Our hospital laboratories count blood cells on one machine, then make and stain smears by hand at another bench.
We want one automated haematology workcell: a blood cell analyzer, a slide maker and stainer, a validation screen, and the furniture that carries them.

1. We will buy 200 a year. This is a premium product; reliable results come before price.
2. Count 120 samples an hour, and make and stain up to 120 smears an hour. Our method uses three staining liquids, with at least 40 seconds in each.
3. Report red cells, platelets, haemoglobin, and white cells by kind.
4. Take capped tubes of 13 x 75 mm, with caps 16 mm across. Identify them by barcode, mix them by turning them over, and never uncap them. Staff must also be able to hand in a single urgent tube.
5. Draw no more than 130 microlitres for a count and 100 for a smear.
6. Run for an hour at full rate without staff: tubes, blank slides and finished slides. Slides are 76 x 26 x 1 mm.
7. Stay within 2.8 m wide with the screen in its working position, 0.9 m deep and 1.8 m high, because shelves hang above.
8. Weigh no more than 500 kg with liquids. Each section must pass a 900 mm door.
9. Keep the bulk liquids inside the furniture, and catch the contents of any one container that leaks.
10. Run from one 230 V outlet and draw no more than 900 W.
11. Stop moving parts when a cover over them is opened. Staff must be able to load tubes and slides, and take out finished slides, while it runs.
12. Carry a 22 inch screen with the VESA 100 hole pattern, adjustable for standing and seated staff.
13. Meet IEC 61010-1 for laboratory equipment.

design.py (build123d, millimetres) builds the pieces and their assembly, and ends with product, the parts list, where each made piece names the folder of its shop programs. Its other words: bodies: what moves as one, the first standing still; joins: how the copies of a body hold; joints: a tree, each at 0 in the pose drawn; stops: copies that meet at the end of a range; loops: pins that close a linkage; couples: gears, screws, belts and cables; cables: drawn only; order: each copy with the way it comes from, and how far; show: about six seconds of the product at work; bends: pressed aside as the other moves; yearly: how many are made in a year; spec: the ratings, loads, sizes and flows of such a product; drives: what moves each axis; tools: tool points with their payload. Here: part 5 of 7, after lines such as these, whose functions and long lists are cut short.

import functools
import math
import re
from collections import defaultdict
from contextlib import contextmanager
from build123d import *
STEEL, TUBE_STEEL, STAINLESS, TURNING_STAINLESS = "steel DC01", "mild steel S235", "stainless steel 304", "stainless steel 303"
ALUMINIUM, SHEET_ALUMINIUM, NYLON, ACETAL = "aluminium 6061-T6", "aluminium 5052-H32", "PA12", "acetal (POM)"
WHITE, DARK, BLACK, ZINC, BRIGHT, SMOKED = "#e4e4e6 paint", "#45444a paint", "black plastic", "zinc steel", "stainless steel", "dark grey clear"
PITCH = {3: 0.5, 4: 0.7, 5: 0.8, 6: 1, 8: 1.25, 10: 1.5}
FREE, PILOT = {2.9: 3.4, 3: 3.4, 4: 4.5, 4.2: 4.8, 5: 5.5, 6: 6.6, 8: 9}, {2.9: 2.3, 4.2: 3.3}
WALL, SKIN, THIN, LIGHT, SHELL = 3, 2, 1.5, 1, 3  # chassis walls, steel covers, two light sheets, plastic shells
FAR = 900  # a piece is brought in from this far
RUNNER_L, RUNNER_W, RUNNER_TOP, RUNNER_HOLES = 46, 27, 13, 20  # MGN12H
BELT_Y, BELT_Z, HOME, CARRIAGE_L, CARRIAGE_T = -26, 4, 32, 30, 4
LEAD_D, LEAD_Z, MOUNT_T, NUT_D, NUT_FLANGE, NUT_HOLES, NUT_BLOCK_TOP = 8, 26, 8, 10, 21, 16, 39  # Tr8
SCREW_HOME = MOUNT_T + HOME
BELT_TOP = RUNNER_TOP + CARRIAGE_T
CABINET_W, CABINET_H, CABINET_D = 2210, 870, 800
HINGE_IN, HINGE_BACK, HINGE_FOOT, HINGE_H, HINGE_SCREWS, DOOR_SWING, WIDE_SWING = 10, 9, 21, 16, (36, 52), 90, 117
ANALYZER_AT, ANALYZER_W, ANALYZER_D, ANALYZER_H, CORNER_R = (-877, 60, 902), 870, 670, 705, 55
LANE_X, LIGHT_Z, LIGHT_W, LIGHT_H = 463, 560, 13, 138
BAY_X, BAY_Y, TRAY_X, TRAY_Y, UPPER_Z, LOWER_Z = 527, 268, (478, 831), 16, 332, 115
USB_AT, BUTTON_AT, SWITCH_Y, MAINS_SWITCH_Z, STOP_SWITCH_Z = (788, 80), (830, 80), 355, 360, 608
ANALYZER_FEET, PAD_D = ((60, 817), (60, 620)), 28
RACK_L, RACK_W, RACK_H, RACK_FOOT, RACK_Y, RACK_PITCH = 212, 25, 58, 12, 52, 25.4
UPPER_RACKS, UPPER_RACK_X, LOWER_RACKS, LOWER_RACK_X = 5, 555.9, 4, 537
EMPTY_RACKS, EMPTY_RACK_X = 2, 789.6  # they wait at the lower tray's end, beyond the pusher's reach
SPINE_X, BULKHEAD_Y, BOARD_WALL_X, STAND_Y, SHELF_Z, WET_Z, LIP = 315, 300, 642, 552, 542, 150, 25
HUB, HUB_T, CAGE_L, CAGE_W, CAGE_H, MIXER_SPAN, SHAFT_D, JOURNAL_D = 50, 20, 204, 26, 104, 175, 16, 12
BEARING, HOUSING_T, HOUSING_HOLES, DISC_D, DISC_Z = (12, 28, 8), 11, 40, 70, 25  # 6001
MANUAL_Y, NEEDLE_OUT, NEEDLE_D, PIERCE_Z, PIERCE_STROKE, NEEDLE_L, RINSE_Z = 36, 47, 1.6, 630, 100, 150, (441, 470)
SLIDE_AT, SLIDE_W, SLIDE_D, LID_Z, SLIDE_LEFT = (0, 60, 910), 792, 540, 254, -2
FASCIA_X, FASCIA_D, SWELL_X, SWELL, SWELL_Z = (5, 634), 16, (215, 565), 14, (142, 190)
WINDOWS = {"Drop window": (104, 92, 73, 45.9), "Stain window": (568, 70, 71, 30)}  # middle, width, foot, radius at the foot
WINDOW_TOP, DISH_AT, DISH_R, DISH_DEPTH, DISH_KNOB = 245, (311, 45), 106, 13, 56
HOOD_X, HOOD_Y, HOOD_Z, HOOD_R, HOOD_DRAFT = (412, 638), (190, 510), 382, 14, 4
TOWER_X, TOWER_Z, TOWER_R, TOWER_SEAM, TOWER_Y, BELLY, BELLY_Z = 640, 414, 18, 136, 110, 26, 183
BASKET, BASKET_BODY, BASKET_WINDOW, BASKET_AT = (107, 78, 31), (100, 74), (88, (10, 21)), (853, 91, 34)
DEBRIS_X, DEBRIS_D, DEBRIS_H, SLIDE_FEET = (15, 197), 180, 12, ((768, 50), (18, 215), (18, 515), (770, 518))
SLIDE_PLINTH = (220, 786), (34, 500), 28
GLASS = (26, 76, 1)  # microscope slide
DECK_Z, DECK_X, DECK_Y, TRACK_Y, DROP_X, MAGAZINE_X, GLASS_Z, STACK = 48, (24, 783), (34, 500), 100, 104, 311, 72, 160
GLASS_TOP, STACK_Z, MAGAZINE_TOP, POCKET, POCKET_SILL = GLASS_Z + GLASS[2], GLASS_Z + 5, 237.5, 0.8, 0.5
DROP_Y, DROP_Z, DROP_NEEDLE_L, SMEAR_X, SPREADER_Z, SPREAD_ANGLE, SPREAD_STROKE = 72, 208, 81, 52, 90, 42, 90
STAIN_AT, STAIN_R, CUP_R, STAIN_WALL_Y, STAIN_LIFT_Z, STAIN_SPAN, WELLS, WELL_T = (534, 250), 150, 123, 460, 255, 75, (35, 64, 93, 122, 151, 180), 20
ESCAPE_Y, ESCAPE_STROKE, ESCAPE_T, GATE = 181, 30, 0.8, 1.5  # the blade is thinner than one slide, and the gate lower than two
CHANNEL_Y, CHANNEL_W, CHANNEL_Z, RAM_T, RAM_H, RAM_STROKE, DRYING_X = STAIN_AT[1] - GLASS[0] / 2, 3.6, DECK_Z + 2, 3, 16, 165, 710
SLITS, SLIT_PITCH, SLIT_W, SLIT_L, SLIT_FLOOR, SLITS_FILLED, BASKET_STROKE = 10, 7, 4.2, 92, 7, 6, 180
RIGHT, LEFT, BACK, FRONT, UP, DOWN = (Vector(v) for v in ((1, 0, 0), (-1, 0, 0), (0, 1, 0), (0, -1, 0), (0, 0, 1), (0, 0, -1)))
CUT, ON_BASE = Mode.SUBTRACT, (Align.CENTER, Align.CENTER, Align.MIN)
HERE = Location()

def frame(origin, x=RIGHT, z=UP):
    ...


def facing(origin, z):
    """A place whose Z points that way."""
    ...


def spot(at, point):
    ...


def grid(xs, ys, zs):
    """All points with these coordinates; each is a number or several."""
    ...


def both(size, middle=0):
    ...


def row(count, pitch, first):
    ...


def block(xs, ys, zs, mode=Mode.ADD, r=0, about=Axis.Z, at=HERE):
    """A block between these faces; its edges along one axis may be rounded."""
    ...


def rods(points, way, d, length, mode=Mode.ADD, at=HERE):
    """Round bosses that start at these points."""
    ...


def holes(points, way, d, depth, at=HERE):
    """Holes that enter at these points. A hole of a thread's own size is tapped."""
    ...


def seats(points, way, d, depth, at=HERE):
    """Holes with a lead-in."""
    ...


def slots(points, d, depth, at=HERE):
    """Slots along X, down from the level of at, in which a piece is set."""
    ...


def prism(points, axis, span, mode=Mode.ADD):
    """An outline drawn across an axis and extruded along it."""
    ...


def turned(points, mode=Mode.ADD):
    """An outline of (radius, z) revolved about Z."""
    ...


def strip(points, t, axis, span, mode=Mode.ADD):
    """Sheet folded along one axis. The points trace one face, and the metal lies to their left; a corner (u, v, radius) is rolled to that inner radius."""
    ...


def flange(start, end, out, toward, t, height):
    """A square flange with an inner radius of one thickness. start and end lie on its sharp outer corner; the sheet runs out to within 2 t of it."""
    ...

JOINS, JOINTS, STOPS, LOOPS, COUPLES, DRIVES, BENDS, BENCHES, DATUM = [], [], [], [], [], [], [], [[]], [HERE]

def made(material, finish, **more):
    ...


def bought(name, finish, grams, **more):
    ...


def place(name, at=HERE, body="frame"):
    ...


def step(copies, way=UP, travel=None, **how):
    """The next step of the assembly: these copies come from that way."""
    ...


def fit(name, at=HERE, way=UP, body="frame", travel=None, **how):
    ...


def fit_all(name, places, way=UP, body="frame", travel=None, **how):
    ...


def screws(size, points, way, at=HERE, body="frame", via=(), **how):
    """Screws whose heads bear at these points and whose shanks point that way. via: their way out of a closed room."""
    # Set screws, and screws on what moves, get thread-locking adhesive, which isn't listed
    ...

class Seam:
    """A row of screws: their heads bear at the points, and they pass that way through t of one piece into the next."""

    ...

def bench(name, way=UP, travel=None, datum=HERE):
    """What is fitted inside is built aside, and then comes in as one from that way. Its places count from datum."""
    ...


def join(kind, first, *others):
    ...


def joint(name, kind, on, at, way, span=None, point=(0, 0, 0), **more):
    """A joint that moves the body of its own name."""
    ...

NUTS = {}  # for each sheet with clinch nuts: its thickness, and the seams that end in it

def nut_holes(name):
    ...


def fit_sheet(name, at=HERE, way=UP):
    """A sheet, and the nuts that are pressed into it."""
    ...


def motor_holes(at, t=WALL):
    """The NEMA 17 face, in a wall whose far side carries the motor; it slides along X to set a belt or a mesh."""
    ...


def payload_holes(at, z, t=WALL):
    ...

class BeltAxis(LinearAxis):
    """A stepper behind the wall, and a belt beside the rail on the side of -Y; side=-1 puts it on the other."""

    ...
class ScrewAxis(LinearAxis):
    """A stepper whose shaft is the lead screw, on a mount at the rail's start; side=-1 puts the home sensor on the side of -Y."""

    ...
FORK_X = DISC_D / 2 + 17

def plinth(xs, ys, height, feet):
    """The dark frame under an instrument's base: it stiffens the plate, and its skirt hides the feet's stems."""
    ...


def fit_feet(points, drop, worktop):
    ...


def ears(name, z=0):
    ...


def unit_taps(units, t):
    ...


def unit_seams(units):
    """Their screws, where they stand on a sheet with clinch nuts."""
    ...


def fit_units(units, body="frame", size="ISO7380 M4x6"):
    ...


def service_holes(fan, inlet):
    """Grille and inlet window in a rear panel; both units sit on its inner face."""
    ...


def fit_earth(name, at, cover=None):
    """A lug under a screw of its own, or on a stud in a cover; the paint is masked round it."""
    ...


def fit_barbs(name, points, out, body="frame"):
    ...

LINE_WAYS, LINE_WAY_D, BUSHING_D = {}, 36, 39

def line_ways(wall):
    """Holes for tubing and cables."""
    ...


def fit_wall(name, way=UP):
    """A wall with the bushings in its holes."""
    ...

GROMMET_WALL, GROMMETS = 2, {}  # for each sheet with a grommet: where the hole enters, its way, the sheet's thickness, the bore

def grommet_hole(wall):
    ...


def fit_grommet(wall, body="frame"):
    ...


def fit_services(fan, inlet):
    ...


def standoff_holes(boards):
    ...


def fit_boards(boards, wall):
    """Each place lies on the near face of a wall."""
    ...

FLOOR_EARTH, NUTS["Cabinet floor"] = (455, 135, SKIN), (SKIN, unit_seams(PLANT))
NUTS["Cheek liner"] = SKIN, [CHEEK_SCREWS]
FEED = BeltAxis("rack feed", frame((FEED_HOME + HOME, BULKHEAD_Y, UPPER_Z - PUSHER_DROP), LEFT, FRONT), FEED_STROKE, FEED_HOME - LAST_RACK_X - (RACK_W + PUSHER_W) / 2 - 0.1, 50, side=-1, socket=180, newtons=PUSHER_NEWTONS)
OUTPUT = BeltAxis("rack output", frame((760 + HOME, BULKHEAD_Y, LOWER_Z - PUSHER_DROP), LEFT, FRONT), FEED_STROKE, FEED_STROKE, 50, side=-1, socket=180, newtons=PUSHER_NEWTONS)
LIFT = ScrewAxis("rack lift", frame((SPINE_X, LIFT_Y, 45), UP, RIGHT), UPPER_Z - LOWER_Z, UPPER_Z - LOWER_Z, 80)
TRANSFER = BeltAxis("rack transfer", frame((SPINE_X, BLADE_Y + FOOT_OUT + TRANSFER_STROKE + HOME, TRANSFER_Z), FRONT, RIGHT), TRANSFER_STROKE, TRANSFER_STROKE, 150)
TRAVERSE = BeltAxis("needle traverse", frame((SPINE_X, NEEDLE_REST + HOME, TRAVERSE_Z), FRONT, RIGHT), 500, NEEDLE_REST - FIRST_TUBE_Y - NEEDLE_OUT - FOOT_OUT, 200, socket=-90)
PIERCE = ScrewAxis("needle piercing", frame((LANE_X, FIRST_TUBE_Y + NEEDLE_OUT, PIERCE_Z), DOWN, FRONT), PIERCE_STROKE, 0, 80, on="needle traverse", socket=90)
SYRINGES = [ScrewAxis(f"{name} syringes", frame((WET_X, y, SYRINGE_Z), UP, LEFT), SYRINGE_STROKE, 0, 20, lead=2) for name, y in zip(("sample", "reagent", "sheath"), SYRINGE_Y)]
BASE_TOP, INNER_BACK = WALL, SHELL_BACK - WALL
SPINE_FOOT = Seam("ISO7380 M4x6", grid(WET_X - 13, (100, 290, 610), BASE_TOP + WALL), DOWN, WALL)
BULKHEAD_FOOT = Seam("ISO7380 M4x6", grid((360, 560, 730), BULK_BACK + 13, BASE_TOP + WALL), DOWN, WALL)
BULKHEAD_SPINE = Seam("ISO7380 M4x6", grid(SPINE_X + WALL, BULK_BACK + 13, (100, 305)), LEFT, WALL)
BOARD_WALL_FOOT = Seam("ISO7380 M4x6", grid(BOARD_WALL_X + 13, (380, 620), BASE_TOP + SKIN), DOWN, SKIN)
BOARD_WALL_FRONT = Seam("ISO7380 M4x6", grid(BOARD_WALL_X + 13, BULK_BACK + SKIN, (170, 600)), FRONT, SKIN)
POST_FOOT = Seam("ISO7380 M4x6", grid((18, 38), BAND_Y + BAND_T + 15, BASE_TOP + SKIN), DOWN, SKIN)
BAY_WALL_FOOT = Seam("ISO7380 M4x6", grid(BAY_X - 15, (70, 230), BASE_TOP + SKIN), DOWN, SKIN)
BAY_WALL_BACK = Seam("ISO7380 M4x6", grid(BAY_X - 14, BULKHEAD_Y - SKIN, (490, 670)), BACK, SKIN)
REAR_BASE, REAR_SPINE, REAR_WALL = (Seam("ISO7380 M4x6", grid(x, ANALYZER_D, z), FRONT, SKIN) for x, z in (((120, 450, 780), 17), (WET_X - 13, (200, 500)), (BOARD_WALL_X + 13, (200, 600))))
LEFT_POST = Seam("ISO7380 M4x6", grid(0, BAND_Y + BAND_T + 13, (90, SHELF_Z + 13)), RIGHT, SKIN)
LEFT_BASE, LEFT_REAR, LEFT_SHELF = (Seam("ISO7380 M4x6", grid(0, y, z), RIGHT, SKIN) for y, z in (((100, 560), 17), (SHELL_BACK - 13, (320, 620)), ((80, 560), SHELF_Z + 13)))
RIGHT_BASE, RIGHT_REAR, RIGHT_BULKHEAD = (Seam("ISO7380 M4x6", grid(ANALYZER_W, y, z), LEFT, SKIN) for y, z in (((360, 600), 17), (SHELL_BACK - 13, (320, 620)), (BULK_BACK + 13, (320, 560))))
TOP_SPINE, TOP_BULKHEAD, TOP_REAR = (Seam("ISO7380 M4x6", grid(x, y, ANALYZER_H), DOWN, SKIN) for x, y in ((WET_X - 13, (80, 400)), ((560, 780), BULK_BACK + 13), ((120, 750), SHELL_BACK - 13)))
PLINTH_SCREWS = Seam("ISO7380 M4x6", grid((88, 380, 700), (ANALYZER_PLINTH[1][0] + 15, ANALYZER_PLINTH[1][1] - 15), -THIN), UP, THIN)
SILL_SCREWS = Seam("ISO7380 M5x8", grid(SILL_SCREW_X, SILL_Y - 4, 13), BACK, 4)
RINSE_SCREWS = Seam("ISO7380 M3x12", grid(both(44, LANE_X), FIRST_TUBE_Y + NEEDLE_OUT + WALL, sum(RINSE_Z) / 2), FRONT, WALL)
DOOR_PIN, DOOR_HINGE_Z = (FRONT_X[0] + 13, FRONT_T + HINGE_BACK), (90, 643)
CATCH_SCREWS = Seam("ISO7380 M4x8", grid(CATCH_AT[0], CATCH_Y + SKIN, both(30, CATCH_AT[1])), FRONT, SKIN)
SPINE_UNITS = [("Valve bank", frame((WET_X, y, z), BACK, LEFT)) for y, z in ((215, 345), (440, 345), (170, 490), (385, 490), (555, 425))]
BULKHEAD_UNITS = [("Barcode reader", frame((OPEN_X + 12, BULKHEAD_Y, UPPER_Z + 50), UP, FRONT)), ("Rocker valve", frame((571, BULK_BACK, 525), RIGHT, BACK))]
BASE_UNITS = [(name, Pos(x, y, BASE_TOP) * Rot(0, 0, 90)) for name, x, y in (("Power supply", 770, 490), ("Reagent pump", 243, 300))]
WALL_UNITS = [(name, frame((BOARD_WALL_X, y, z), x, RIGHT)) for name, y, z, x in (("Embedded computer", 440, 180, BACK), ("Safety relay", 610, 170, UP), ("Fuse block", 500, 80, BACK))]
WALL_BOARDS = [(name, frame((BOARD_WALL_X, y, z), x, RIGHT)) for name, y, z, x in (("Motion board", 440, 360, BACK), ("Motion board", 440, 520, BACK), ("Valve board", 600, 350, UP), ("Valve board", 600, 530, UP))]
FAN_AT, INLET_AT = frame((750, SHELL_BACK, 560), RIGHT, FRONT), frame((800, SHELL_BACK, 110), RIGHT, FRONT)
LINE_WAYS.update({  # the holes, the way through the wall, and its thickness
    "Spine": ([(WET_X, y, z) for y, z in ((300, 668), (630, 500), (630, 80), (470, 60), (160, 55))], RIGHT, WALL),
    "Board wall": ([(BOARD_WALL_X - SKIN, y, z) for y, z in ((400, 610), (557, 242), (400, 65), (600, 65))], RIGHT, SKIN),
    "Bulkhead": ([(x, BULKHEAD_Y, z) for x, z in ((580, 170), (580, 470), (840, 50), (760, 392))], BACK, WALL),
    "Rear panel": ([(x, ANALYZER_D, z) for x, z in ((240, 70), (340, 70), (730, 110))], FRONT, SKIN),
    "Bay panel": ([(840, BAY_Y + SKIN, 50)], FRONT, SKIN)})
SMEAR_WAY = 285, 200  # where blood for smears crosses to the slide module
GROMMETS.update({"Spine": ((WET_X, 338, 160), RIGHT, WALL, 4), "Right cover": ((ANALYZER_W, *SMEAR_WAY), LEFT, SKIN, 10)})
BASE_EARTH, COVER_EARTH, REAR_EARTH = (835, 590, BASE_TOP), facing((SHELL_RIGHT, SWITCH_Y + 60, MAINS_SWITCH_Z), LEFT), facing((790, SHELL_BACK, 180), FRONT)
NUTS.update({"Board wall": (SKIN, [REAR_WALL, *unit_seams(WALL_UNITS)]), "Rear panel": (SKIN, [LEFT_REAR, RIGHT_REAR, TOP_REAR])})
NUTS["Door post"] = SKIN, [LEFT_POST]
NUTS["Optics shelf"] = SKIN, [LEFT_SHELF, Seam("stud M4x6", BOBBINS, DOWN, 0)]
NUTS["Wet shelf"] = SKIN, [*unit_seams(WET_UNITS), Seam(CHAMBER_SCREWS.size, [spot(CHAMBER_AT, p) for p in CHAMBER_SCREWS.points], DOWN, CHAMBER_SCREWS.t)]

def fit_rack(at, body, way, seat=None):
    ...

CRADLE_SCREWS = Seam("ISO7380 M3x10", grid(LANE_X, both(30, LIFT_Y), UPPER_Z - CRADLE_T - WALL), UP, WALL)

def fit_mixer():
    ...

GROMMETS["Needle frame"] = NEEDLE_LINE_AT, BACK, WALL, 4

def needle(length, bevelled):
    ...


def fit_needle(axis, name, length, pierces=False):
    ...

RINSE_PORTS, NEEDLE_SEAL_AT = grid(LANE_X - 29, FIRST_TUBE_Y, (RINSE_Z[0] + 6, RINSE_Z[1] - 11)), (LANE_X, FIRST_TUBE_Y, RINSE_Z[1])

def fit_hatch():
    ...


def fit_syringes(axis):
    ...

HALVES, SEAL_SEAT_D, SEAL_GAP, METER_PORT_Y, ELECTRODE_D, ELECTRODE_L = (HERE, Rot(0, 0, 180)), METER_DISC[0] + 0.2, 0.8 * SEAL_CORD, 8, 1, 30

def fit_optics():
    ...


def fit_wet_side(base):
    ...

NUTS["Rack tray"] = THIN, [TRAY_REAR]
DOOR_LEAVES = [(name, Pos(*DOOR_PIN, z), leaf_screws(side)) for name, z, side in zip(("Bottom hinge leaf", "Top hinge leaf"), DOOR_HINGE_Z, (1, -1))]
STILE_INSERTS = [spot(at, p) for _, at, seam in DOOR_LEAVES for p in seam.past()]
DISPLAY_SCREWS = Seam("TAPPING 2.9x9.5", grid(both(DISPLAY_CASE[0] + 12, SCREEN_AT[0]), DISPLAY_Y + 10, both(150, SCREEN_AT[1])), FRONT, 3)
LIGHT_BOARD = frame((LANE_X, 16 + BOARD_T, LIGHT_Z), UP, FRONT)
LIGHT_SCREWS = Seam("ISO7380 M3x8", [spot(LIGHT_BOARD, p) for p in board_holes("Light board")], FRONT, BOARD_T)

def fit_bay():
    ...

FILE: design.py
def fit_door(catch):
    name = "analyzer door"
    pins = [Pos(*DOOR_PIN, z) for z in DOOR_HINGE_Z]
    with bench(name, FRONT):
        door = fit("Analyzer door", HERE, FRONT, name)
        bezel, guide, striker = (fit(part, HERE, BACK, name) for part in ("Screen bezel", "Light guide", "Striker"))
        join("glue", door, bezel, guide, striker)
        fit("Touchscreen", HERE, BACK, name)
        DISPLAY_SCREWS.fit(body=name)
        fit("Light board", LIGHT_BOARD, BACK, name)
        LIGHT_SCREWS.fit(body=name)
        stile = fit("Door stile", HERE, BACK, name)
        join("glue", door, stile)
        join("press", stile, *fit_all("Threaded insert", [facing(p, BACK) for p in STILE_INSERTS], BACK, name, 12))
        for leaf, at, seam in DOOR_LEAVES:
            step([place("Hinge arm", at), place(leaf, at, name)], BACK)
            seam.fit(at, name)
    for pin in pins:
        screws("ISO7380 M5x8", grid(HINGE_SCREWS, HINGE_FOOT + SKIN, 0), FRONT, pin)
    joint(name, "hinge", "frame", pins[0], DOWN, (0, WIDE_SWING), holds_by=[striker, catch])
    STOPS.append({"joint": name, "at": 0, "between": [striker, catch]})


INPUT_RACKS = {f"input rack {k + 1}": Pos(x, RACK_Y, UPPER_Z) for k, x in enumerate(row(UPPER_RACKS, RACK_PITCH, UPPER_RACK_X))}
OUTPUT_RACKS = {f"output rack {k + 1}": Pos(x, RACK_Y, LOWER_Z) for k, x in enumerate(row(LOWER_RACKS, RACK_PITCH, LOWER_RACK_X)[::-1])}
FIRST_FEED = UPPER_RACK_X - LANE_X

def fit_analyzer():
    with bench("analyzer", datum=Pos(ANALYZER_AT)):
        base = fit("Analyzer base")
        fit("Analyzer plinth", HERE, DOWN)
        PLINTH_SCREWS.fit()
        fit_feet(grid(*ANALYZER_FEET, 0), ANALYZER_AT[2] - CABINET_H, "Worktop-1")
        fit_earth("analyzer base", Pos(BASE_EARTH))
        fit("Door sill", HERE, FRONT)
        SILL_SCREWS.fit()
        with bench("bulkhead"):
            fit_wall("Bulkhead")
            for axis in (FEED, OUTPUT):
                axis.fit()
                axis.fit_payload("Pusher", axis.carriage)
            fit_units(BULKHEAD_UNITS)
        BULKHEAD_FOOT.fit(via=[UP * 25, BACK * FAR])
        fit_mixer()
        with bench("spine", [LEFT * 195, UP * FAR]):
            fit_grommet(fit_wall("Spine"))
            for axis in (LIFT, TRANSFER, TRAVERSE):
                axis.fit()
            for axis in SYRINGES:
                fit_syringes(axis)
            fit_units(SPINE_UNITS)
            with bench("lift cradle", RIGHT):
                fit("Lift arm", body=LIFT.name)
                fit("Cradle", body=LIFT.name)
                CRADLE_SCREWS.fit(body=LIFT.name)
            LIFT.fix_payload()
            TRANSFER.fit_payload("Transfer blade")
            with bench("needle carriage", RIGHT):
                fit_grommet(fit("Needle frame", body=TRAVERSE.name), TRAVERSE.name)
                PIERCE.fit()
                fit_needle(PIERCE, "Sampling needle", NEEDLE_L, pierces=True)
                with bench("needle rinse", DOWN, 60):
                    fit("Rinse block", body=TRAVERSE.name)
                    fit("Needle seal", Pos(NEEDLE_SEAL_AT), UP, TRAVERSE.name)
                    fit_barbs("rinse", RINSE_PORTS, LEFT, TRAVERSE.name)
                RINSE_SCREWS.fit(body=TRAVERSE.name)
            TRAVERSE.fix_payload()
        SPINE_FOOT.fit(via=[UP * 20, LEFT * FAR])
        BULKHEAD_SPINE.fit()
        fit_hatch()
        fit("Bay wall", HERE, FRONT)
        BAY_WALL_FOOT.fit()
        BAY_WALL_BACK.fit()
        catch = fit("Door switch", HERE, FRONT)
        CATCH_SCREWS.fit()
        fit_bay()
        with bench("board wall", [UP * 30, BACK * FAR]):
            fit_boards(WALL_BOARDS, fit_wall("Board wall"))
            fit_units(WALL_UNITS, size="ISO7380 M4x8")
        BOARD_WALL_FOOT.fit(via=[UP * 25, RIGHT * FAR])
        BOARD_WALL_FRONT.fit(via=[BACK * 30, RIGHT * FAR])
        fit_units(BASE_UNITS)
        post = fit_sheet("Door post")
        POST_FOOT.fit()
        band = fit("Left band", HERE, FRONT)
        join("glue", band, post, fit("Left edging", HERE, FRONT))
        fit_wet_side(base)
        fit_optics()
        fit_door(catch)
        with bench("rear panel", BACK):
            fit_earth("analyzer rear", REAR_EARTH, fit_wall("Rear panel"))
            fit_services(FAN_AT, INLET_AT)
        fit("Left cover", HERE, LEFT)
        with bench("right cover", RIGHT):
            cover = fit("Right cover")
            fit_earth("analyzer cover", COVER_EARTH, cover)
            fit_grommet(cover)
            join("snap", cover, *(fit(name, Pos(ANALYZER_W, SWITCH_Y, z), RIGHT) for name, z in (("Mains switch", MAINS_SWITCH_Z), ("Stop switch", STOP_SWITCH_Z))))
        with bench("top cover"):
            cover = fit("Top cover")
            for name in ("Top", "Bay"):
                join("glue", fit(name + " edging", HERE, DOWN), cover, fit(name + " band", HERE, DOWN))
        for seam in (REAR_BASE, REAR_SPINE, REAR_WALL, LEFT_BASE, LEFT_REAR, LEFT_SHELF, LEFT_POST, RIGHT_BASE, RIGHT_REAR, RIGHT_BULKHEAD, TOP_SPINE, TOP_BULKHEAD, TOP_REAR):
            seam.fit()
        for name, at in INPUT_RACKS.items():
            fit_rack(at, name, [UP * 26, FRONT * FAR])
        for name, at in reversed(OUTPUT_RACKS.items()):
            fit_rack(at, name, [RIGHT * 5, UP * 26, FRONT * FAR])
        for x in row(EMPTY_RACKS, RACK_PITCH, EMPTY_RACK_X):
            join("rests", fit("Rack", Pos(x, RACK_Y, LOWER_Z), [UP * 26, FRONT * FAR]), "Rack tray-2")
        for racks, way, run in ((INPUT_RACKS, LEFT, FIRST_FEED), (OUTPUT_RACKS, RIGHT, 145)):
            for k, (name, at) in enumerate(racks.items()):
                joint(name, "slide", "frame", at, way, (0, run), lifts_off=True, holds_by="load", after=dict.fromkeys(list(racks)[:k], run))


# ======================================================================== slide module: layout of the inside

SLIDE_RIGHT, SLIDE_BACK, UNDER_LID, FRAME_BACK_Y = SLIDE_W - SKIN, SLIDE_D - SKIN, LID_Z - SKIN, FASCIA_D + SKIN
DROP_WALL_Y, HEAD_Z, ARM_Z, UNLOAD_Y, BLADE_LEAD = DROP_Y + NEEDLE_OUT, 193, (160, 170), 195, 8
OVERRUN = 1.5  # a slide drops off its ledge in this last part of its pusher's stroke
RAM_END, ESCAPE_TAB_X, BASKET_REACH = BASKET_AT[0] - SLIT_L / 2 + 1, -32, 64  # the ram's tip ends just inside the basket; how far two runners stand from what they move

EXTRACTOR = BeltAxis("slide extractor", Pos(DROP_X - HOME, TRACK_Y, DECK_Z), STAIN_AT[0] - DROP_X, 0, 80, side=-1, socket=-90)
DROP = ScrewAxis("drop needle", frame((DROP_X, DROP_WALL_Y, DROP_Z), DOWN, FRONT), 30, 0, 30, socket=180)
SPREADER = BeltAxis("spreader", frame((SMEAR_X, DROP_Y - BLADE_LEAD + SPREAD_STROKE + HOME, SPREADER_Z), FRONT, RIGHT), SPREAD_STROKE, 0, 100)
STAIN_LIFT = ScrewAxis("stain lift", frame((STAIN_AT[0], STAIN_WALL_Y, STAIN_LIFT_Z), DOWN, FRONT), 80, 0, 60, lead=4, socket=180)  # with this lead the head stays up without current
UNLOADER = ScrewAxis("slide unloader", frame((745, UNLOAD_Y, DECK_Z), LEFT), RAM_STROKE, RAM_END - DRYING_X, 80)
ESCAPEMENT = ScrewAxis("slide escapement", frame((MAGAZINE_X + ESCAPE_TAB_X + ESCAPE_STROKE + SCREW_HOME, ESCAPE_Y, DECK_Z), LEFT), ESCAPE_STROKE, ESCAPE_STROKE, 40)
BASKET_FEED = ScrewAxis("basket feed", frame((BASKET_AT[0], BASKET_AT[1] + BASKET_REACH + BASKET_STROKE + SCREW_HOME, 0), FRONT), BASKET_STROKE, BASKET_STROKE, 60, side=-1)
SPINDLE = Pos(*STAIN_AT, HEAD_Z)
SPINDLE_DRIVE = frame((*STAIN_AT, HEAD_Z - WALL), BACK, DOWN)  # under the head; X points to the motor
SPINDLE_INDEX = SPINDLE * Rot(0, 0, -90)
WELL_PLACES = [Pos(*STAIN_AT, DECK_Z) * Rot(0, 0, a) * Pos(STAIN_R, 0, 0) for a in WELLS]

DECK_FEET = Seam("ISO7380 M4x8", grid((240, 420, 600), (DECK_Y[0] + 15, DECK_Y[1] - 15), -THIN), UP, THIN + WALL)  # they hold the plinth too
FRONT_FOOT = Seam("ISO7380 M4x8", grid((240, 420, 600), FASCIA_D + 10, 0), UP, WALL)
SIDE_FOOT = Seam("ISO7380 M4x8", grid(SLIDE_LEFT + 14, (260, 460), 0), UP, WALL)
SLIDE_REAR_BASE, SLIDE_REAR_SIDE = (Seam("ISO7380 M4x6", grid(x, SLIDE_D, z), FRONT, SKIN) for x, z in (((100, 400, 700), 17), (SLIDE_LEFT + 14, (70, 210))))
LID_SIDE, LID_FRONT, LID_REAR = (Seam("ISO7380 M4x6", grid(x, y, LID_Z), DOWN, SKIN) for x, y in ((SLIDE_LEFT + 14, 400), ((165, 610), FASCIA_D + 14), ((120, 560), SLIDE_BACK - 13)))
LINK_SCREWS = Seam("ISO7380 M4x8", grid(SLIDE_LEFT + 14, (55, 135), LID_Z + SKIN), DOWN, 2 * SKIN)
TOWER_BASE, TOWER_REAR = (Seam("ISO7380 M4x6", grid(SLIDE_W, y, z), LEFT, SKIN) for y, z in (((450, 505), 17), (SLIDE_BACK - 13, (150, 350))))
TOWER_TOP = Seam("ISO7380 M4x6", [((TOWER_X + SLIDE_W) / 2, SLIDE_BACK - 13, TOWER_Z)], DOWN, SKIN)
HOOD_PADS, PANEL_PADS = (Seam("TAPPING 2.9x9.5", grid(SLIDE_W, TOWER_Y + 9, z), LEFT, SKIN) for z in ((165, 375), (62, 115)))
HOOD_LEFT_PAD = Seam("TAPPING 2.9x9.5", [(TOWER_X, TOWER_Y + 9, 300)], RIGHT, SKIN)
SHELF_SCREWS = Seam("ISO7380 M4x6", grid((745, 775), (100, 400), -WALL), UP, WALL)
CUP_SCREWS = Seam("ISO7380 M3x10", grid(both(35, DROP_X), DROP_Y, DECK_Z - WALL), UP, WALL)
CHUTE_FEET = Seam("ISO7380 M4x8", grid((655, 732), CHANNEL_Y + 39, DECK_Z + 4), DOWN, 4)
WASHER_AT = Pos(DROP_X, DROP_Y + SPREAD_STROKE - 6, DECK_Z)
WASHER_SCREWS = Seam("ISO7380 M3x8", grid(both(36), 0, -WALL), UP, WALL)
FASCIA_SCREWS = Seam("TAPPING 2.9x9.5", [(x, FRAME_BACK_Y, z) for x, z in ((30, 60), (320, 60), (615, 60), (30, 225), (185, 225), (500, 125))], FRONT, SKIN)
SLEEVE_SCREWS = Seam("ISO7380 M3x6", grid((DEBRIS_X[0] - 9, DEBRIS_X[1] + 9), (72, 160), -THIN), UP, THIN)
DROP_FOOT = Seam("ISO7380 M4x6", grid((98, 132), 186, DECK_Z + WALL), DOWN, WALL)
SMEAR_FOOT = Seam("ISO7380 M4x6", grid(SMEAR_X - 16, (60, 120), DECK_Z + WALL), DOWN, WALL)
STAIN_FOOT = Seam("ISO7380 M4x6", grid(both(60, STAIN_AT[0]), STAIN_WALL_Y + 18, DECK_Z + WALL), DOWN, WALL)
MAGAZINE_AT, MAGAZINE_FOOT = Pos(MAGAZINE_X, TRACK_Y, 0), (STACK_Z + GATE, STACK_Z + GATE + WALL)
MAGAZINE_FEET = Seam("ISO4762 M4x40", grid((-56, 53), both(100), MAGAZINE_FOOT[1]), DOWN, MAGAZINE_FOOT[1] - DECK_Z)
PLATE_SCREWS = Seam("ISO4762 M4x25", [spot(Pos(*STAIN_AT, DECK_Z + WELL_T) * Rot(0, 0, (a + b) / 2), (STAIN_R + 25, 0, 0)) for a, b in (WELLS[:2], WELLS[-2:])], DOWN, WELL_T)
SPINDLE_SCREWS = Seam("ISO7380 M4x12", grid(both(HOUSING_HOLES, STAIN_AT[0]), STAIN_AT[1], HEAD_Z - WALL), UP, WALL)

DECK_UNITS = [(name, Pos(x, y, DECK_Z) * Rot(0, 0, turn)) for name, x, y, turn in (("Slide dryer", 215, 185, 90), ("Slide marker", 432, 170, 0), ("Power supply", 152, 400, 180), ("Valve bank", 750, 395, 90),
                                                                                   ("Reagent pump", 305, 290, 90), ("Reagent pump", 305, 410, 90), ("Reagent pump", 130, 285, 0), ("Reagent pump", 230, 290, 90), ("Safety relay", 400, 465, 0), ("Fuse block", 215, 477, 0),
                                                                                   ("Reagent pump", 85, 240, 0), ("Rocker valve", 50, 297, -90), ("Rocker valve", 630, 477, 0))]
LID_UNITS = [("Hood switch", Pos(HOOD_X[0] + 13, sum(HOOD_Y) / 2, LID_Z) * Rot(0, 0, 90))]
DISH_PEG = 84, -21, -14.5  # foot of the peg under the dish lid, whose magnet works the switch on the front frame
FRONT_UNITS = [("Hood switch", frame((DISH_AT[0] + DISH_PEG[0], FRAME_BACK_Y, 228), RIGHT, BACK))]
REAR_BOARDS = [(name, frame((x, SLIDE_BACK, 170), RIGHT, FRONT)) for name, x in (("Motion board", 150), ("Valve board", 360), ("Motion board", 550))]
SLIDE_FAN, SLIDE_INLET = frame((716, SLIDE_BACK, 320), RIGHT, FRONT), frame((60, SLIDE_BACK, 80), RIGHT, FRONT)
LINE_WAYS.update({"Slide rear": ([(680, SLIDE_D, 80), (300, SLIDE_D, 70)], FRONT, SKIN), "Slide deck": ([(160, 235, DECK_Z), (690, 460, DECK_Z)], DOWN, WALL)})
GROMMETS.update({"Slide side": ((SLIDE_LEFT, SMEAR_WAY[0], SMEAR_WAY[1] + ANALYZER_AT[2] - SLIDE_AT[2]), RIGHT, SKIN, 10), "Tower cover": ((SLIDE_W, 380, 75), LEFT, SKIN, 10)})
SHELF_Y = 80, 430
SLIDE_EARTH, DECK_EARTH, SLIDE_REAR_EARTH = (130, 515, BASE_TOP), (120, 477, DECK_Z), facing((190, SLIDE_BACK, 75), FRONT)
NUTS.update({"Slide front": (SKIN, [FRONT_FOOT, LID_FRONT, *unit_seams(FRONT_UNITS)]), "Slide side": (SKIN, [SIDE_FOOT, SLIDE_REAR_SIDE, LID_SIDE, LINK_SCREWS]),
             "Slide rear": (SKIN, [LID_REAR, TOWER_REAR, TOWER_TOP]), "Slide lid": (SKIN, unit_seams(LID_UNITS))})
CHUTE = (130, 185), (48, 86)  # broken glass falls through deck and base into the debris tray


# ======================================================================== slide module: chassis


@made(STEEL, DARK)
def make_slide_base():
    t, x1, y1 = WALL, SLIDE_RIGHT, SLIDE_BACK
    with BuildPart() as part:
        block((SLIDE_LEFT, x1 - 2 * t), (FASCIA_D, y1 - 2 * t), (0, t))
        flange((x1, TOWER_Y + 22, 0), (x1, y1 - 8, 0), RIGHT, UP, t, LIP)
        flange((30, y1, 0), (x1 - 8, y1, 0), BACK, UP, t, LIP)
        block(*CHUTE, (0, t), CUT, r=5)
        holes([(x, y, 0) for x, y in SLIDE_FEET], UP, 8, t)
        holes([SLIDE_EARTH], DOWN, 4, t)
        for seam in (DECK_FEET, FRONT_FOOT, SIDE_FOOT):
            seam.clear()
        for seam in (SLIDE_REAR_BASE, TOWER_BASE, SLEEVE_SCREWS, SHELF_SCREWS):
            seam.tap(t)
    return part.part


@made(STEEL, "black paint")
def make_slide_plinth():
    with BuildPart() as part:
        plinth(*SLIDE_PLINTH, SLIDE_FEET[:1])
        block((TOWER_X, SLIDE_W), (SHELF_Y[0] - 2, SHELF_Y[1] + 2), (-SLIDE_PLINTH[2], 0), CUT)  # the output tray's shelf passes here
        DECK_FEET.clear()
    return part.part


@made(STEEL, ZINC)
def make_slide_deck():
    (y0, y1), t = DECK_Y, WALL
    with BuildPart() as part:
        strip([(y1 - LIP, BASE_TOP), (y1, BASE_TOP), (y1, DECK_Z), (y0, DECK_Z), (y0, BASE_TOP), (y0 + LIP, BASE_TOP)], t, "X", DECK_X)
        block(*CHUTE, (0, DECK_Z), CUT, r=5)
        block((TOWER_X - 3, SLIDE_W), (0, TOWER_Y + 20), (0, DECK_Z), CUT)
        block(CHUTE[0], (y0, y0 + 40), (0, 20), CUT)
        for axis in (EXTRACTOR, ESCAPEMENT, UNLOADER):
            axis.drill()
        for seam in (DECK_FEET, DROP_FOOT, SMEAR_FOOT, STAIN_FOOT, PLATE_SCREWS, CHUTE_FEET):
            seam.tap(t)
        MAGAZINE_FEET.tap(t, MAGAZINE_AT)
        WASHER_SCREWS.clear(WASHER_AT)
        CUP_SCREWS.clear()
        holes([DECK_EARTH], DOWN, 4, t)
        holes([*(at.position for at in (*WELL_PLACES, WASHER_AT)), (DROP_X, DROP_Y, DECK_Z)], DOWN, 10, t)
        unit_taps(DECK_UNITS, t)
        line_ways("Slide deck")
    return part.part


def window(name, grow, top, span, mode):
    """A round-bottomed window, seen from the front."""
    middle, width, foot, radius = WINDOWS[name]
    x0, x1 = both(width + 2 * grow, middle)
    prism([(x0, foot - grow, radius + grow), (x1, foot - grow, radius + grow), (x1, top, 4.5), (x0, top, 4.5)], "Y", span, mode)


DISH_NOTCH = 228, 15  # chord and rise of the dip in the fascia's top edge


@made(STEEL, DARK)
def make_slide_front():
    t, x0, x1, notch = SKIN, SLIDE_LEFT, TOWER_X - 1, both(DISH_NOTCH[0] + 4, DISH_AT[0])
    with BuildPart() as part:
        block((x0, x1), (FASCIA_D, FRAME_BACK_Y), (BASE_TOP + 2 * t, UNDER_LID - 2 * t))
        flange((30, FASCIA_D, BASE_TOP), (x1, FASCIA_D, BASE_TOP), DOWN, BACK, t, 17)
        for a, b in ((30, notch[0]), (notch[1], x1)):
            flange((a, FASCIA_D, UNDER_LID), (b, FASCIA_D, UNDER_LID), UP, BACK, t, 22)
        block(notch, (FASCIA_D, FRAME_BACK_Y), (LID_Z - DISH_NOTCH[1] - 3, LID_Z), CUT)
        for name in WINDOWS:
            window(name, 1, WINDOW_TOP - 4, (FASCIA_D, FRAME_BACK_Y), CUT)
        FASCIA_SCREWS.clear()
        nut_holes("Slide front")
    return part.part


@made(STEEL, WHITE)
def make_slide_side():
    t, x, y0 = SKIN, SLIDE_LEFT, FRAME_BACK_Y + 0.5
    with BuildPart() as part:
        block((x, x + t), (y0, SLIDE_BACK - 2 * t), (BASE_TOP + 2 * t, UNDER_LID - 2 * t))
        flange((x, 240, BASE_TOP), (x, 490, BASE_TOP), DOWN, RIGHT, t, 22)
        flange((x, y0, UNDER_LID), (x, SLIDE_BACK - 26, UNDER_LID), UP, RIGHT, t, 22)
        flange((x, SLIDE_BACK, 34), (x, SLIDE_BACK, UNDER_LID - 8), BACK, RIGHT, t, 22)
        nut_holes("Slide side")
        grommet_hole("Slide side")
    return part.part


@made(STEEL, WHITE)
def make_slide_rear():
    t, x0, x1, top = SKIN, TOWER_X + SKIN + 0.5, SLIDE_RIGHT, TOWER_Z - SKIN
    with BuildPart() as part:
        prism([(SLIDE_LEFT, 0), (x1 - 2 * t, 0), (x1 - 2 * t, top - 2 * t, TOWER_R - 3 * t), (x0, top - 2 * t, TOWER_R - 3 * t), (x0, UNDER_LID - 2 * t), (SLIDE_LEFT, UNDER_LID - 2 * t)], "Y", (SLIDE_BACK, SLIDE_D))
        flange((26, SLIDE_D, UNDER_LID), (TOWER_X - 10, SLIDE_D, UNDER_LID), UP, FRONT, t, LIP)
        flange((x0 + TOWER_R, SLIDE_D, top), (x1 - TOWER_R, SLIDE_D, top), UP, FRONT, t, LIP)
        flange((x1, SLIDE_D, 34), (x1, SLIDE_D, top - 30), RIGHT, FRONT, t, LIP)
        for z in row(6, 12, 40):
            block(both(110, 550), (SLIDE_BACK, SLIDE_D), both(5, z), CUT, r=2.4, about=Axis.Y)  # air inlets
        SLIDE_REAR_BASE.clear()
        SLIDE_REAR_SIDE.clear()
        nut_holes("Slide rear")
        holes([SLIDE_REAR_EARTH.position], BACK, 4, t)
        service_holes(SLIDE_FAN, SLIDE_INLET)
        standoff_holes(REAR_BOARDS)
        line_ways("Slide rear")
    return part.part


# ======================================================================== slide module: magazine, extractor, drop needle and spreader


def glass(height):
    with BuildPart() as part:
        block(both(GLASS[0]), both(GLASS[1]), (0, height), r=2.5)
    return part.part


@bought("microscope slide 76 x 26 x 1", "clear", 4.9, material="glass", prop=True)
def make_glass_slide():
    return glass(GLASS[2])


@bought("stack of 159 microscope slides 76 x 26 x 1", "clear", 779, material="glass", prop=True)
def make_slide_pack():
    """All but the lowest slide in the magazine."""
    return glass((STACK - 1) * GLASS[2])


@bought("microscope slide 76 x 26 x 1, with its stained smear", "#b597a6 plastic", 4.9, material="glass", prop=True)
def make_stained_slide():
    return glass(GLASS[2])


@made(ACETAL, "white plastic")
def make_shuttle():
    """Drawn on its carriage; a slide lies in its pocket, which is wider than the magazine that drops it. The rim is lower where the spreader passes."""
    floor = GLASS_Z - DECK_Z
    with BuildPart() as part:
        block(both(GLASS[0] + 6), both(GLASS[1] + 6), (BELT_TOP, floor + POCKET), r=3)
        block(both(GLASS[0] + 2), both(GLASS[1] + 2), (floor, floor + POCKET), CUT, r=2.5)
        block(both(BLADE_W + 2), (0, GLASS[1]), (floor + POCKET_SILL, floor + POCKET), CUT)
        payload_holes(HERE, BELT_TOP)
        holes(grid(both(RUNNER_HOLES), both(RUNNER_HOLES), BELT_TOP + WALL), UP, 6, 5)
    return part.part


# Escapement, drawn about the magazine's middle. The stack stands on the bed. The blade pushes the lowest slide under the magazine's foot, which holds
# the second one back, to the window, where it drops into the shuttle. The stack rides on the blade meanwhile, and sinks onto the bed when that is back
MAGAZINE_ROOM, MAGAZINE_LEG = (GLASS[0] + 1, GLASS[1] + 1), 14
BED_X, BED_W, BED_Z, GUIDEWAY_W, DROP_WINDOW_W = (-63, 61), 114, (GLASS_TOP + 1, STACK_Z + GATE), GLASS[1] + 1.4, GLASS[0] + 1.6
ESCAPE_EDGE, ESCAPE_Z, ESCAPE_TAB_W, ESCAPE_TAB_Y = -GLASS[0] / 2 - 1, STACK_Z + 0.05, 24, (BED_W / 2 + 1, ESCAPE_Y - TRACK_Y - RUNNER_W / 2 - 0.8)
RELEASE_X = ESCAPE_EDGE + ESCAPE_STROKE + GLASS[0] / 2
BRINK_X = RELEASE_X - OVERRUN
ESCAPEMENT_SCREWS = Seam("TAPPING 2.9x9.5", grid(both(14, ESCAPE_TAB_X), sum(ESCAPE_TAB_Y) / 2, ESCAPE_Z), UP, ESCAPE_T)
PILLAR = [(0, 0), (5, 0), (5, BED_Z[0] - DECK_Z), (0, BED_Z[0] - DECK_Z)]


@made(STAINLESS, BRIGHT)
def make_magazine_foot():
    """The edge of its opening holds the second slide back. It roofs the guideway, so that the first stays flat until it is over the window."""
    with BuildPart() as part:
        block(BED_X, both(BED_W), MAGAZINE_FOOT, r=5)
        block(*map(both, MAGAZINE_ROOM), MAGAZINE_FOOT, CUT, r=THIN)
        MAGAZINE_FEET.clear()
    return part.part


@made(STAINLESS, BRIGHT)
def make_magazine_guide():
    """Two of these hold the stack by its ends; it is lowered between them from above, with room for the fingers."""
    x, y = MAGAZINE_ROOM[0] / 2, MAGAZINE_ROOM[1] / 2
    with BuildPart() as part:
        strip([(-x, y - MAGAZINE_LEG), (-x, y), (x, y), (x, y - MAGAZINE_LEG)], THIN, "Z", (MAGAZINE_FOOT[1], MAGAZINE_TOP))
    return part.part


@made(ALUMINIUM, "aluminium")
def make_magazine_pillar():
    with BuildPart() as part:
        turned(PILLAR)
        holes([(0, 0, 0)], UP, FREE[4], PILLAR[2][1])
    return part.part


@made(ALUMINIUM, "aluminium")
def make_escapement_bed():
    """Bridges the shuttle's track. The depth of its guideway is the gate."""
    way, end, tab = (STACK_Z, BED_Z[1]), RELEASE_X + DROP_WINDOW_W / 2, both(ESCAPE_TAB_W + 4, ESCAPE_TAB_X)
    with BuildPart() as part:
        block(BED_X, both(BED_W), BED_Z, r=5)
        block((BED_X[0] - 5, end), both(GUIDEWAY_W), way, CUT, r=2.2)
        block((tab[0], tab[1] + ESCAPE_STROKE), (0, BED_W), way, CUT)
        block((end - DROP_WINDOW_W, end), both(GUIDEWAY_W), BED_Z, CUT, r=2.2)
        MAGAZINE_FEET.clear()
    return part.part


@made(STAINLESS, BRIGHT)
def make_escapement_blade():
    zs = ESCAPE_Z, ESCAPE_Z + ESCAPE_T
    with BuildPart() as part:
        block((ESCAPE_EDGE - ESCAPE_STROKE - 6, ESCAPE_EDGE), both(GLASS[1]), zs, r=2)
        block(both(ESCAPE_TAB_W, ESCAPE_TAB_X), (0, ESCAPE_TAB_Y[1]), zs, r=2)
        ESCAPEMENT_SCREWS.clear()
    return part.part


@made(NYLON, BLACK)
def make_escapement_arm():
    y, top = ESCAPE_Y - TRACK_Y, DECK_Z + NUT_BLOCK_TOP
    with BuildPart() as part:
        block(both(CARRIAGE_L, ESCAPE_TAB_X), (ESCAPE_TAB_Y[0], y + RUNNER_W / 2 + 1), (top, top + WALL), r=2)
        block(both(CARRIAGE_L, ESCAPE_TAB_X), ESCAPE_TAB_Y, (ESCAPE_Z + ESCAPE_T, top), r=2)
        payload_holes(Pos(ESCAPE_TAB_X, y, 0), top)
        ESCAPEMENT_SCREWS.tap(14)
    return part.part


def fit_magazine():
    name = ESCAPEMENT.name
    ESCAPEMENT.fit()
    fit_all("Magazine pillar", [MAGAZINE_AT * Pos(p) for p in MAGAZINE_FEET.past()])
    bed = fit("Escapement bed", MAGAZINE_AT)
    with bench("escapement blade", datum=MAGAZINE_AT):
        fit("Escapement arm", body=name)
        fit("Escapement blade", HERE, DOWN, name)
        ESCAPEMENT_SCREWS.fit(body=name)
    ESCAPEMENT.fix_payload()
    with bench("magazine", datum=MAGAZINE_AT):
        join("weld", fit("Magazine foot"), *fit_all("Magazine guide", HALVES))
    MAGAZINE_FEET.fit(MAGAZINE_AT)
    at = MAGAZINE_AT * Pos(0, 0, STACK_Z)
    lowest = fit("Glass slide", at, UP, "blank slide")
    stack = fit("Slide pack", at * Pos(0, 0, GLASS[2]), UP, "slide stack")
    joint("blank slide", "slide", "frame", at, RIGHT, (0, BRINK_X), lifts_off=True, holds_by="load")
    joint("slide stack", "slide", "frame", at, DOWN, (0, GLASS[2]), lifts_off=True, holds_by=[stack, lowest], after={"blank slide": BRINK_X})
    STOPS.append({"joint": "slide stack", "at": GLASS[2], "between": [stack, bed]})


@made(STEEL, ZINC)
def make_drop_wall():
    """Reaches over the track from behind."""
    with BuildPart() as part:
        strip([(DROP_WALL_Y, DROP_Z + 6), (DROP_WALL_Y, 105), (170, 105), (170, DECK_Z), (196, DECK_Z)], WALL, "X", (DROP_X - 20, DROP_X + 42))
        DROP.drill()
        DROP_FOOT.clear()
    return part.part


@made("stainless steel 316", BRIGHT)
def make_drop_needle():
    return needle(DROP_NEEDLE_L, False)


RINSE_CUP = 42, 24, 14


@made(ACETAL, "white plastic")
def make_rinse_cup():
    """Under the shuttle's way. The head of each blood slug goes into it, and the drop needle is flushed and blown dry here."""
    length, width, height = RINSE_CUP
    with BuildPart() as part:
        block(both(length), both(width), (0, height), r=3)
        block(both(length - 14), both(width - 4), (height - 6, height), CUT, r=4)
        holes([(0, 0, 0)], UP, 5, height)
        CUP_SCREWS.tap(height, Pos(-DROP_X, -DROP_Y, -DECK_Z))
    return part.part


BLADE_WASHER, WASHER_FLOOR, WASHER_SILL, JETS = (46, 22, 30), 18, 23, row(6, 4, -10)
WASHER_PORTS = grid(BLADE_WASHER[0] / 2, both(9), 13)  # air in front, diluent behind


@made(ACETAL, "white plastic")
def make_blade_washer():
    """The spreader parks over its trough. One row of jets washes the blade's edge, the other blows it dry as it leaves, and the drain between them is under suction."""
    length, width, height = BLADE_WASHER
    with BuildPart() as part:
        block(both(length), both(width), (0, height), r=2)
        block(both(BLADE_W + 6), (-width, width / 2 - 2.5), (WASHER_SILL, height), CUT, r=3.2)
        block(both(BLADE_W + 6), both(width - 5), (WASHER_FLOOR, height), CUT, r=3.2)
        holes(WASHER_PORTS, LEFT, 2.5, length / 2 + BLADE_W / 2)
        holes(WASHER_PORTS, LEFT, 5, 8)
        for _, y, z in WASHER_PORTS:
            holes(grid(JETS, y, WASHER_FLOOR), DOWN, 1.2, WASHER_FLOOR - z)
        holes([(0, 0, 0)], UP, 2.5, WASHER_FLOOR)
        holes([(0, 0, 0)], UP, 5, 8)
        WASHER_SCREWS.tap(8)
    return part.part


@made(STEEL, ZINC)
def make_smear_wall():
    t, back = WALL, SPREADER.at.position.Y + 24
    with BuildPart() as part:
        block((SMEAR_X - t, SMEAR_X), (FRAME_BACK_Y + 5, back), (DECK_Z + 2 * t, SPREADER_Z - BELT_Y + 24))
        flange((SMEAR_X, DECK_Y[0] + 10, DECK_Z), (SMEAR_X, back, DECK_Z), DOWN, LEFT, t, LIP)
        SPREADER.drill()
        SMEAR_FOOT.clear()
    return part.part


# The blade rises toward -Y from its edge. It waits in the washer behind the slide, a little below its face, rides up onto it and then presses with about 1 N
BLADE_W, BLADE_L, BLADE_T, BLADE_PRESS = 24, 26, 0.75, 0.2

BLADE = Pos(DROP_X, SPREADER.carriage.position.Y + BLADE_LEAD, GLASS_TOP - BLADE_PRESS) * Rot(-SPREAD_ANGLE, 0, 0)
BLADE_SCREWS = Seam("TAPPING 2.9x6.5", grid(both(13), 7 - BLADE_L, 0), UP, BLADE_T)


@made(NYLON, BLACK)
def make_spreader_arm():
    """Its slots set how hard the blade presses."""
    x, (_, y, z) = SMEAR_X + BELT_TOP, SPREADER.carriage.position
    with BuildPart() as part:
        block((x, x + WALL), both(CARRIAGE_L, y), both(CARRIAGE_L, z), r=2, about=Axis.X)
        block((x - DROP_X, BLADE_W / 2), (-BLADE_L, -12), (BLADE_T, BLADE_T + 7), at=BLADE)
        BLADE_SCREWS.tap(7, BLADE)
        slots(grid(both(RUNNER_HOLES), both(RUNNER_HOLES), 0), FREE[3], WALL, SPREADER.carriage * Pos(0, 0, BELT_TOP + WALL) * Rot(0, 0, 90))
    return part.part


@made("PET", "clear", flexible=True)
def make_spreader_blade():
    with BuildPart() as part:
        block(both(BLADE_W), (-BLADE_L, 0), (0, BLADE_T))
        BLADE_SCREWS.clear()
    return part.part


# ======================================================================== slide module: stainer and unloader

SPACER_H = WALL + BELT_Z - 1.5
SPINDLE_H, SPINDLE_BORE = 2 * BEARING[2] + SPACER_H, 4.2
SPINDLE_OUTLINE = [(0, ARM_Z[0] - HEAD_Z), (JOURNAL_D / 2 - 0.5, ARM_Z[0] - HEAD_Z), (JOURNAL_D / 2, ARM_Z[0] - HEAD_Z + 0.5), (JOURNAL_D / 2, SPINDLE_H), (SHAFT_D / 2, SPINDLE_H), (SHAFT_D / 2, DISC_Z), (0, DISC_Z)]
SPINDLE_FLAT = ARM_Z[0] - HEAD_Z, -WALL - BELT_Z - 7
CUP_L, BARB_Z, WELL, WELL_DEPTH, PLATE_MARGIN = 21, 7, (GLASS[1] + 4, GLASS[0] + 4), 10, 10.5


@made(STEEL, ZINC)
def make_stain_wall():
    t, (x0, x1), y = WALL, both(104, STAIN_AT[0]), STAIN_WALL_Y
    with BuildPart() as part:
        block((x0 + 2 * t, x1 - 2 * t), (y, y + t), (DECK_Z + 2 * t, STAIN_LIFT_Z + 6))
        flange((x0 + 9, y, DECK_Z), (x1 - 9, y, DECK_Z), DOWN, BACK, t, 28)
        for x, out in ((x0, LEFT), (x1, RIGHT)):
            flange((x, y, DECK_Z + 9), (x, y, STAIN_LIFT_Z - 15), out, BACK, t, LIP)
        STAIN_LIFT.drill()
        STAIN_FOOT.clear()
    return part.part


@made(STEEL, ZINC)
def make_stain_head():
    t, (x0, x1), y1, z = WALL, both(80, STAIN_AT[0]), STAIN_WALL_Y - NUT_BLOCK_TOP, HEAD_Z - WALL
    with BuildPart() as part:
        block((x0 + 2 * t, x1 - 2 * t), (STAIN_AT[1] - FORK_X - 8, y1 - 2 * t), (z, HEAD_Z))
        flange((STAIN_AT[0] - 20, y1, z), (STAIN_AT[0] + 20, y1, z), BACK, UP, t, STAIN_LIFT.carriage.position.Z + 16 - z)
        for x, out in ((x0, LEFT), (x1, RIGHT)):
            flange((x, STAIN_AT[1] - 30, z), (x, y1 - 10, z), out, UP, t, 20)
        holes([(0, 0, 0)], DOWN, 24, t, SPINDLE)
        holes([(FORK_X, 0, 0)], DOWN, 3, t, SPINDLE_INDEX)
        motor_holes(SPINDLE_DRIVE * Pos(STAIN_SPAN, 0, 0))
        payload_holes(STAIN_LIFT.carriage, NUT_BLOCK_TOP)
        SPINDLE_SCREWS.clear()
    return part.part


@made(ALUMINIUM, "aluminium")
def make_spindle_housing():
    """One bore takes both bearings, and the head closes it."""
    with BuildPart() as part:
        block(both(HOUSING_HOLES + 10), both(36), (0, SPINDLE_H + 2), r=8)
        seats([(0, 0, 0)], UP, BEARING[1], SPINDLE_H)
        holes([(0, 0, 0)], UP, 24, SPINDLE_H + 2)
        holes(grid(both(HOUSING_HOLES), 0, 0), UP, 4, 14)
    return part.part


@made(TURNING_STAINLESS, BRIGHT)
def make_stain_spindle():
    """Hangs by its collar in the upper bearing; one flat serves the belt wheel and the arm, and the vacuum passes through it."""
    with BuildPart() as part:
        turned(SPINDLE_OUTLINE)
        holes([(0, 0, DISC_Z)], DOWN, SPINDLE_BORE, 60)
        holes([(0, 0, DISC_Z), (0, 0, SPINDLE_OUTLINE[0][1] + 10)], DOWN, 5, 10)
        block(both(20), (JOURNAL_D / 2 - 0.5, 20), SPINDLE_FLAT, CUT)
    return part.part


def spacer(bore, outside):
    with BuildPart() as part:
        turned([(bore / 2, 0), (outside / 2, 0), (outside / 2, -SPACER_H), (bore / 2, -SPACER_H)])
    return part.part


@bought("spacer ring 12 x 16", BRIGHT, 3)
def make_spacer_ring():
    return spacer(JOURNAL_D + 0.1, SHAFT_D)


@bought("spacer ring 24 x 28", BRIGHT, 7)
def make_outer_spacer():
    return spacer(24, BEARING[1] - 0.1)


@made(ALUMINIUM, "aluminium")
def make_stain_arm():
    """Its cup takes a slide by the frosted end, clear of the smear."""
    with BuildPart() as part:
        prism([(-12, 14, 5), (-12, -16), (-6, -CUP_R - 7, 4), (6, -CUP_R - 7, 4), (12, -16), (12, 14, 5)], "Z", (0, ARM_Z[1] - ARM_Z[0]))
        seats([(0, 0, 10)], DOWN, JOURNAL_D + 0.05, 10)
        holes([(0, -CUP_R, 0)], UP, 5, 10)
        holes([(0, 14, 5)], FRONT, 4, 14)
    return part.part


@bought("suction cup 12, silicone, on a stem M5 with a side barb", "#c8702a plastic", 4, threads=[{"male": True, "d": 5, "pitch": PITCH[5], "from": [0, 0, 0], "to": [0, 0, 10]}])
def make_suction_cup():
    with BuildPart() as part:
        turned([(6, -CUP_L), (3, 4 - CUP_L), (4, 6 - CUP_L), (4, 0), (2.5, 0), (2.5, 10), (0, 10), (0, -BARB_Z), (0.7, -BARB_Z), (0.7, 3 - CUP_L), (5.2, -CUP_L)])
        rods([(0, 3, -BARB_Z)], BACK, 3, 8)
    return part.part


@bought("swivel elbow M5 with a barb", "brass", 5, threads=[{"male": True, "d": 5, "pitch": PITCH[5], "from": [0, 0, 0], "to": [0, 0, -6]}])
def make_swivel_elbow():
    with BuildPart() as part:
        turned([(1, -6), (2.5, -6), (2.5, 0), (4.5, 0), (4.5, 11), (0, 11), (0, BARB_Z), (1, BARB_Z)])
        rods([(0, 3, BARB_Z)], BACK, 3, 8)
    return part.part


@made("PP", "#cdbf9e plastic")
def make_staining_plate():
    """Six wells, each filled and drained through its floor."""
    inner, outer = both(WELL[0] + 12, STAIN_R)
    with BuildPart() as part:
        with BuildSketch(Plane.XZ.rotated((0, 0, WELLS[0] - PLATE_MARGIN))):
            with Locations(((inner + outer) / 2, WELL_T / 2)):
                Rectangle(outer - inner, WELL_T)
        revolve(axis=Axis.Z, revolution_arc=WELLS[-1] - WELLS[0] + 2 * PLATE_MARGIN)
        for a in WELLS:
            at = Rot(0, 0, a) * Pos(STAIN_R, 0, 0)
            block(both(WELL[0]), both(WELL[1]), (WELL_T - WELL_DEPTH, WELL_T), CUT, r=4, at=at)
            holes([(0, 0, 0)], UP, 5, WELL_T, at)
        holes(PLATE_SCREWS.points, DOWN, FREE[4], WELL_T, Pos(-STAIN_AT[0], -STAIN_AT[1], -DECK_Z))
    return part.part


CHANNEL, CHANNEL_TOP, CHUTE_X, CHUTE_TOP = both(CHANNEL_W, CHANNEL_Y), CHANNEL_Z + GLASS[0] + 12, (628, SLIDE_RIGHT - 1), 114
RAMP_R, RAMP_Z, RAMP_ANGLE, FUNNEL_X = 50, 95, 30, both(GLASS[1] + 4, STAIN_AT[0] + STAIN_R)
DRYER_AT = Pos(758, CHANNEL_Y + GLASS[0] / 2, CHUTE_TOP)
DRYER_SCREWS = Seam("TAPPING 4.2x13", ears("Outlet dryer", 3), DOWN, 3)
RAM_Z = CHANNEL_Z + 0.5, CHANNEL_Z + 0.5 + RAM_H
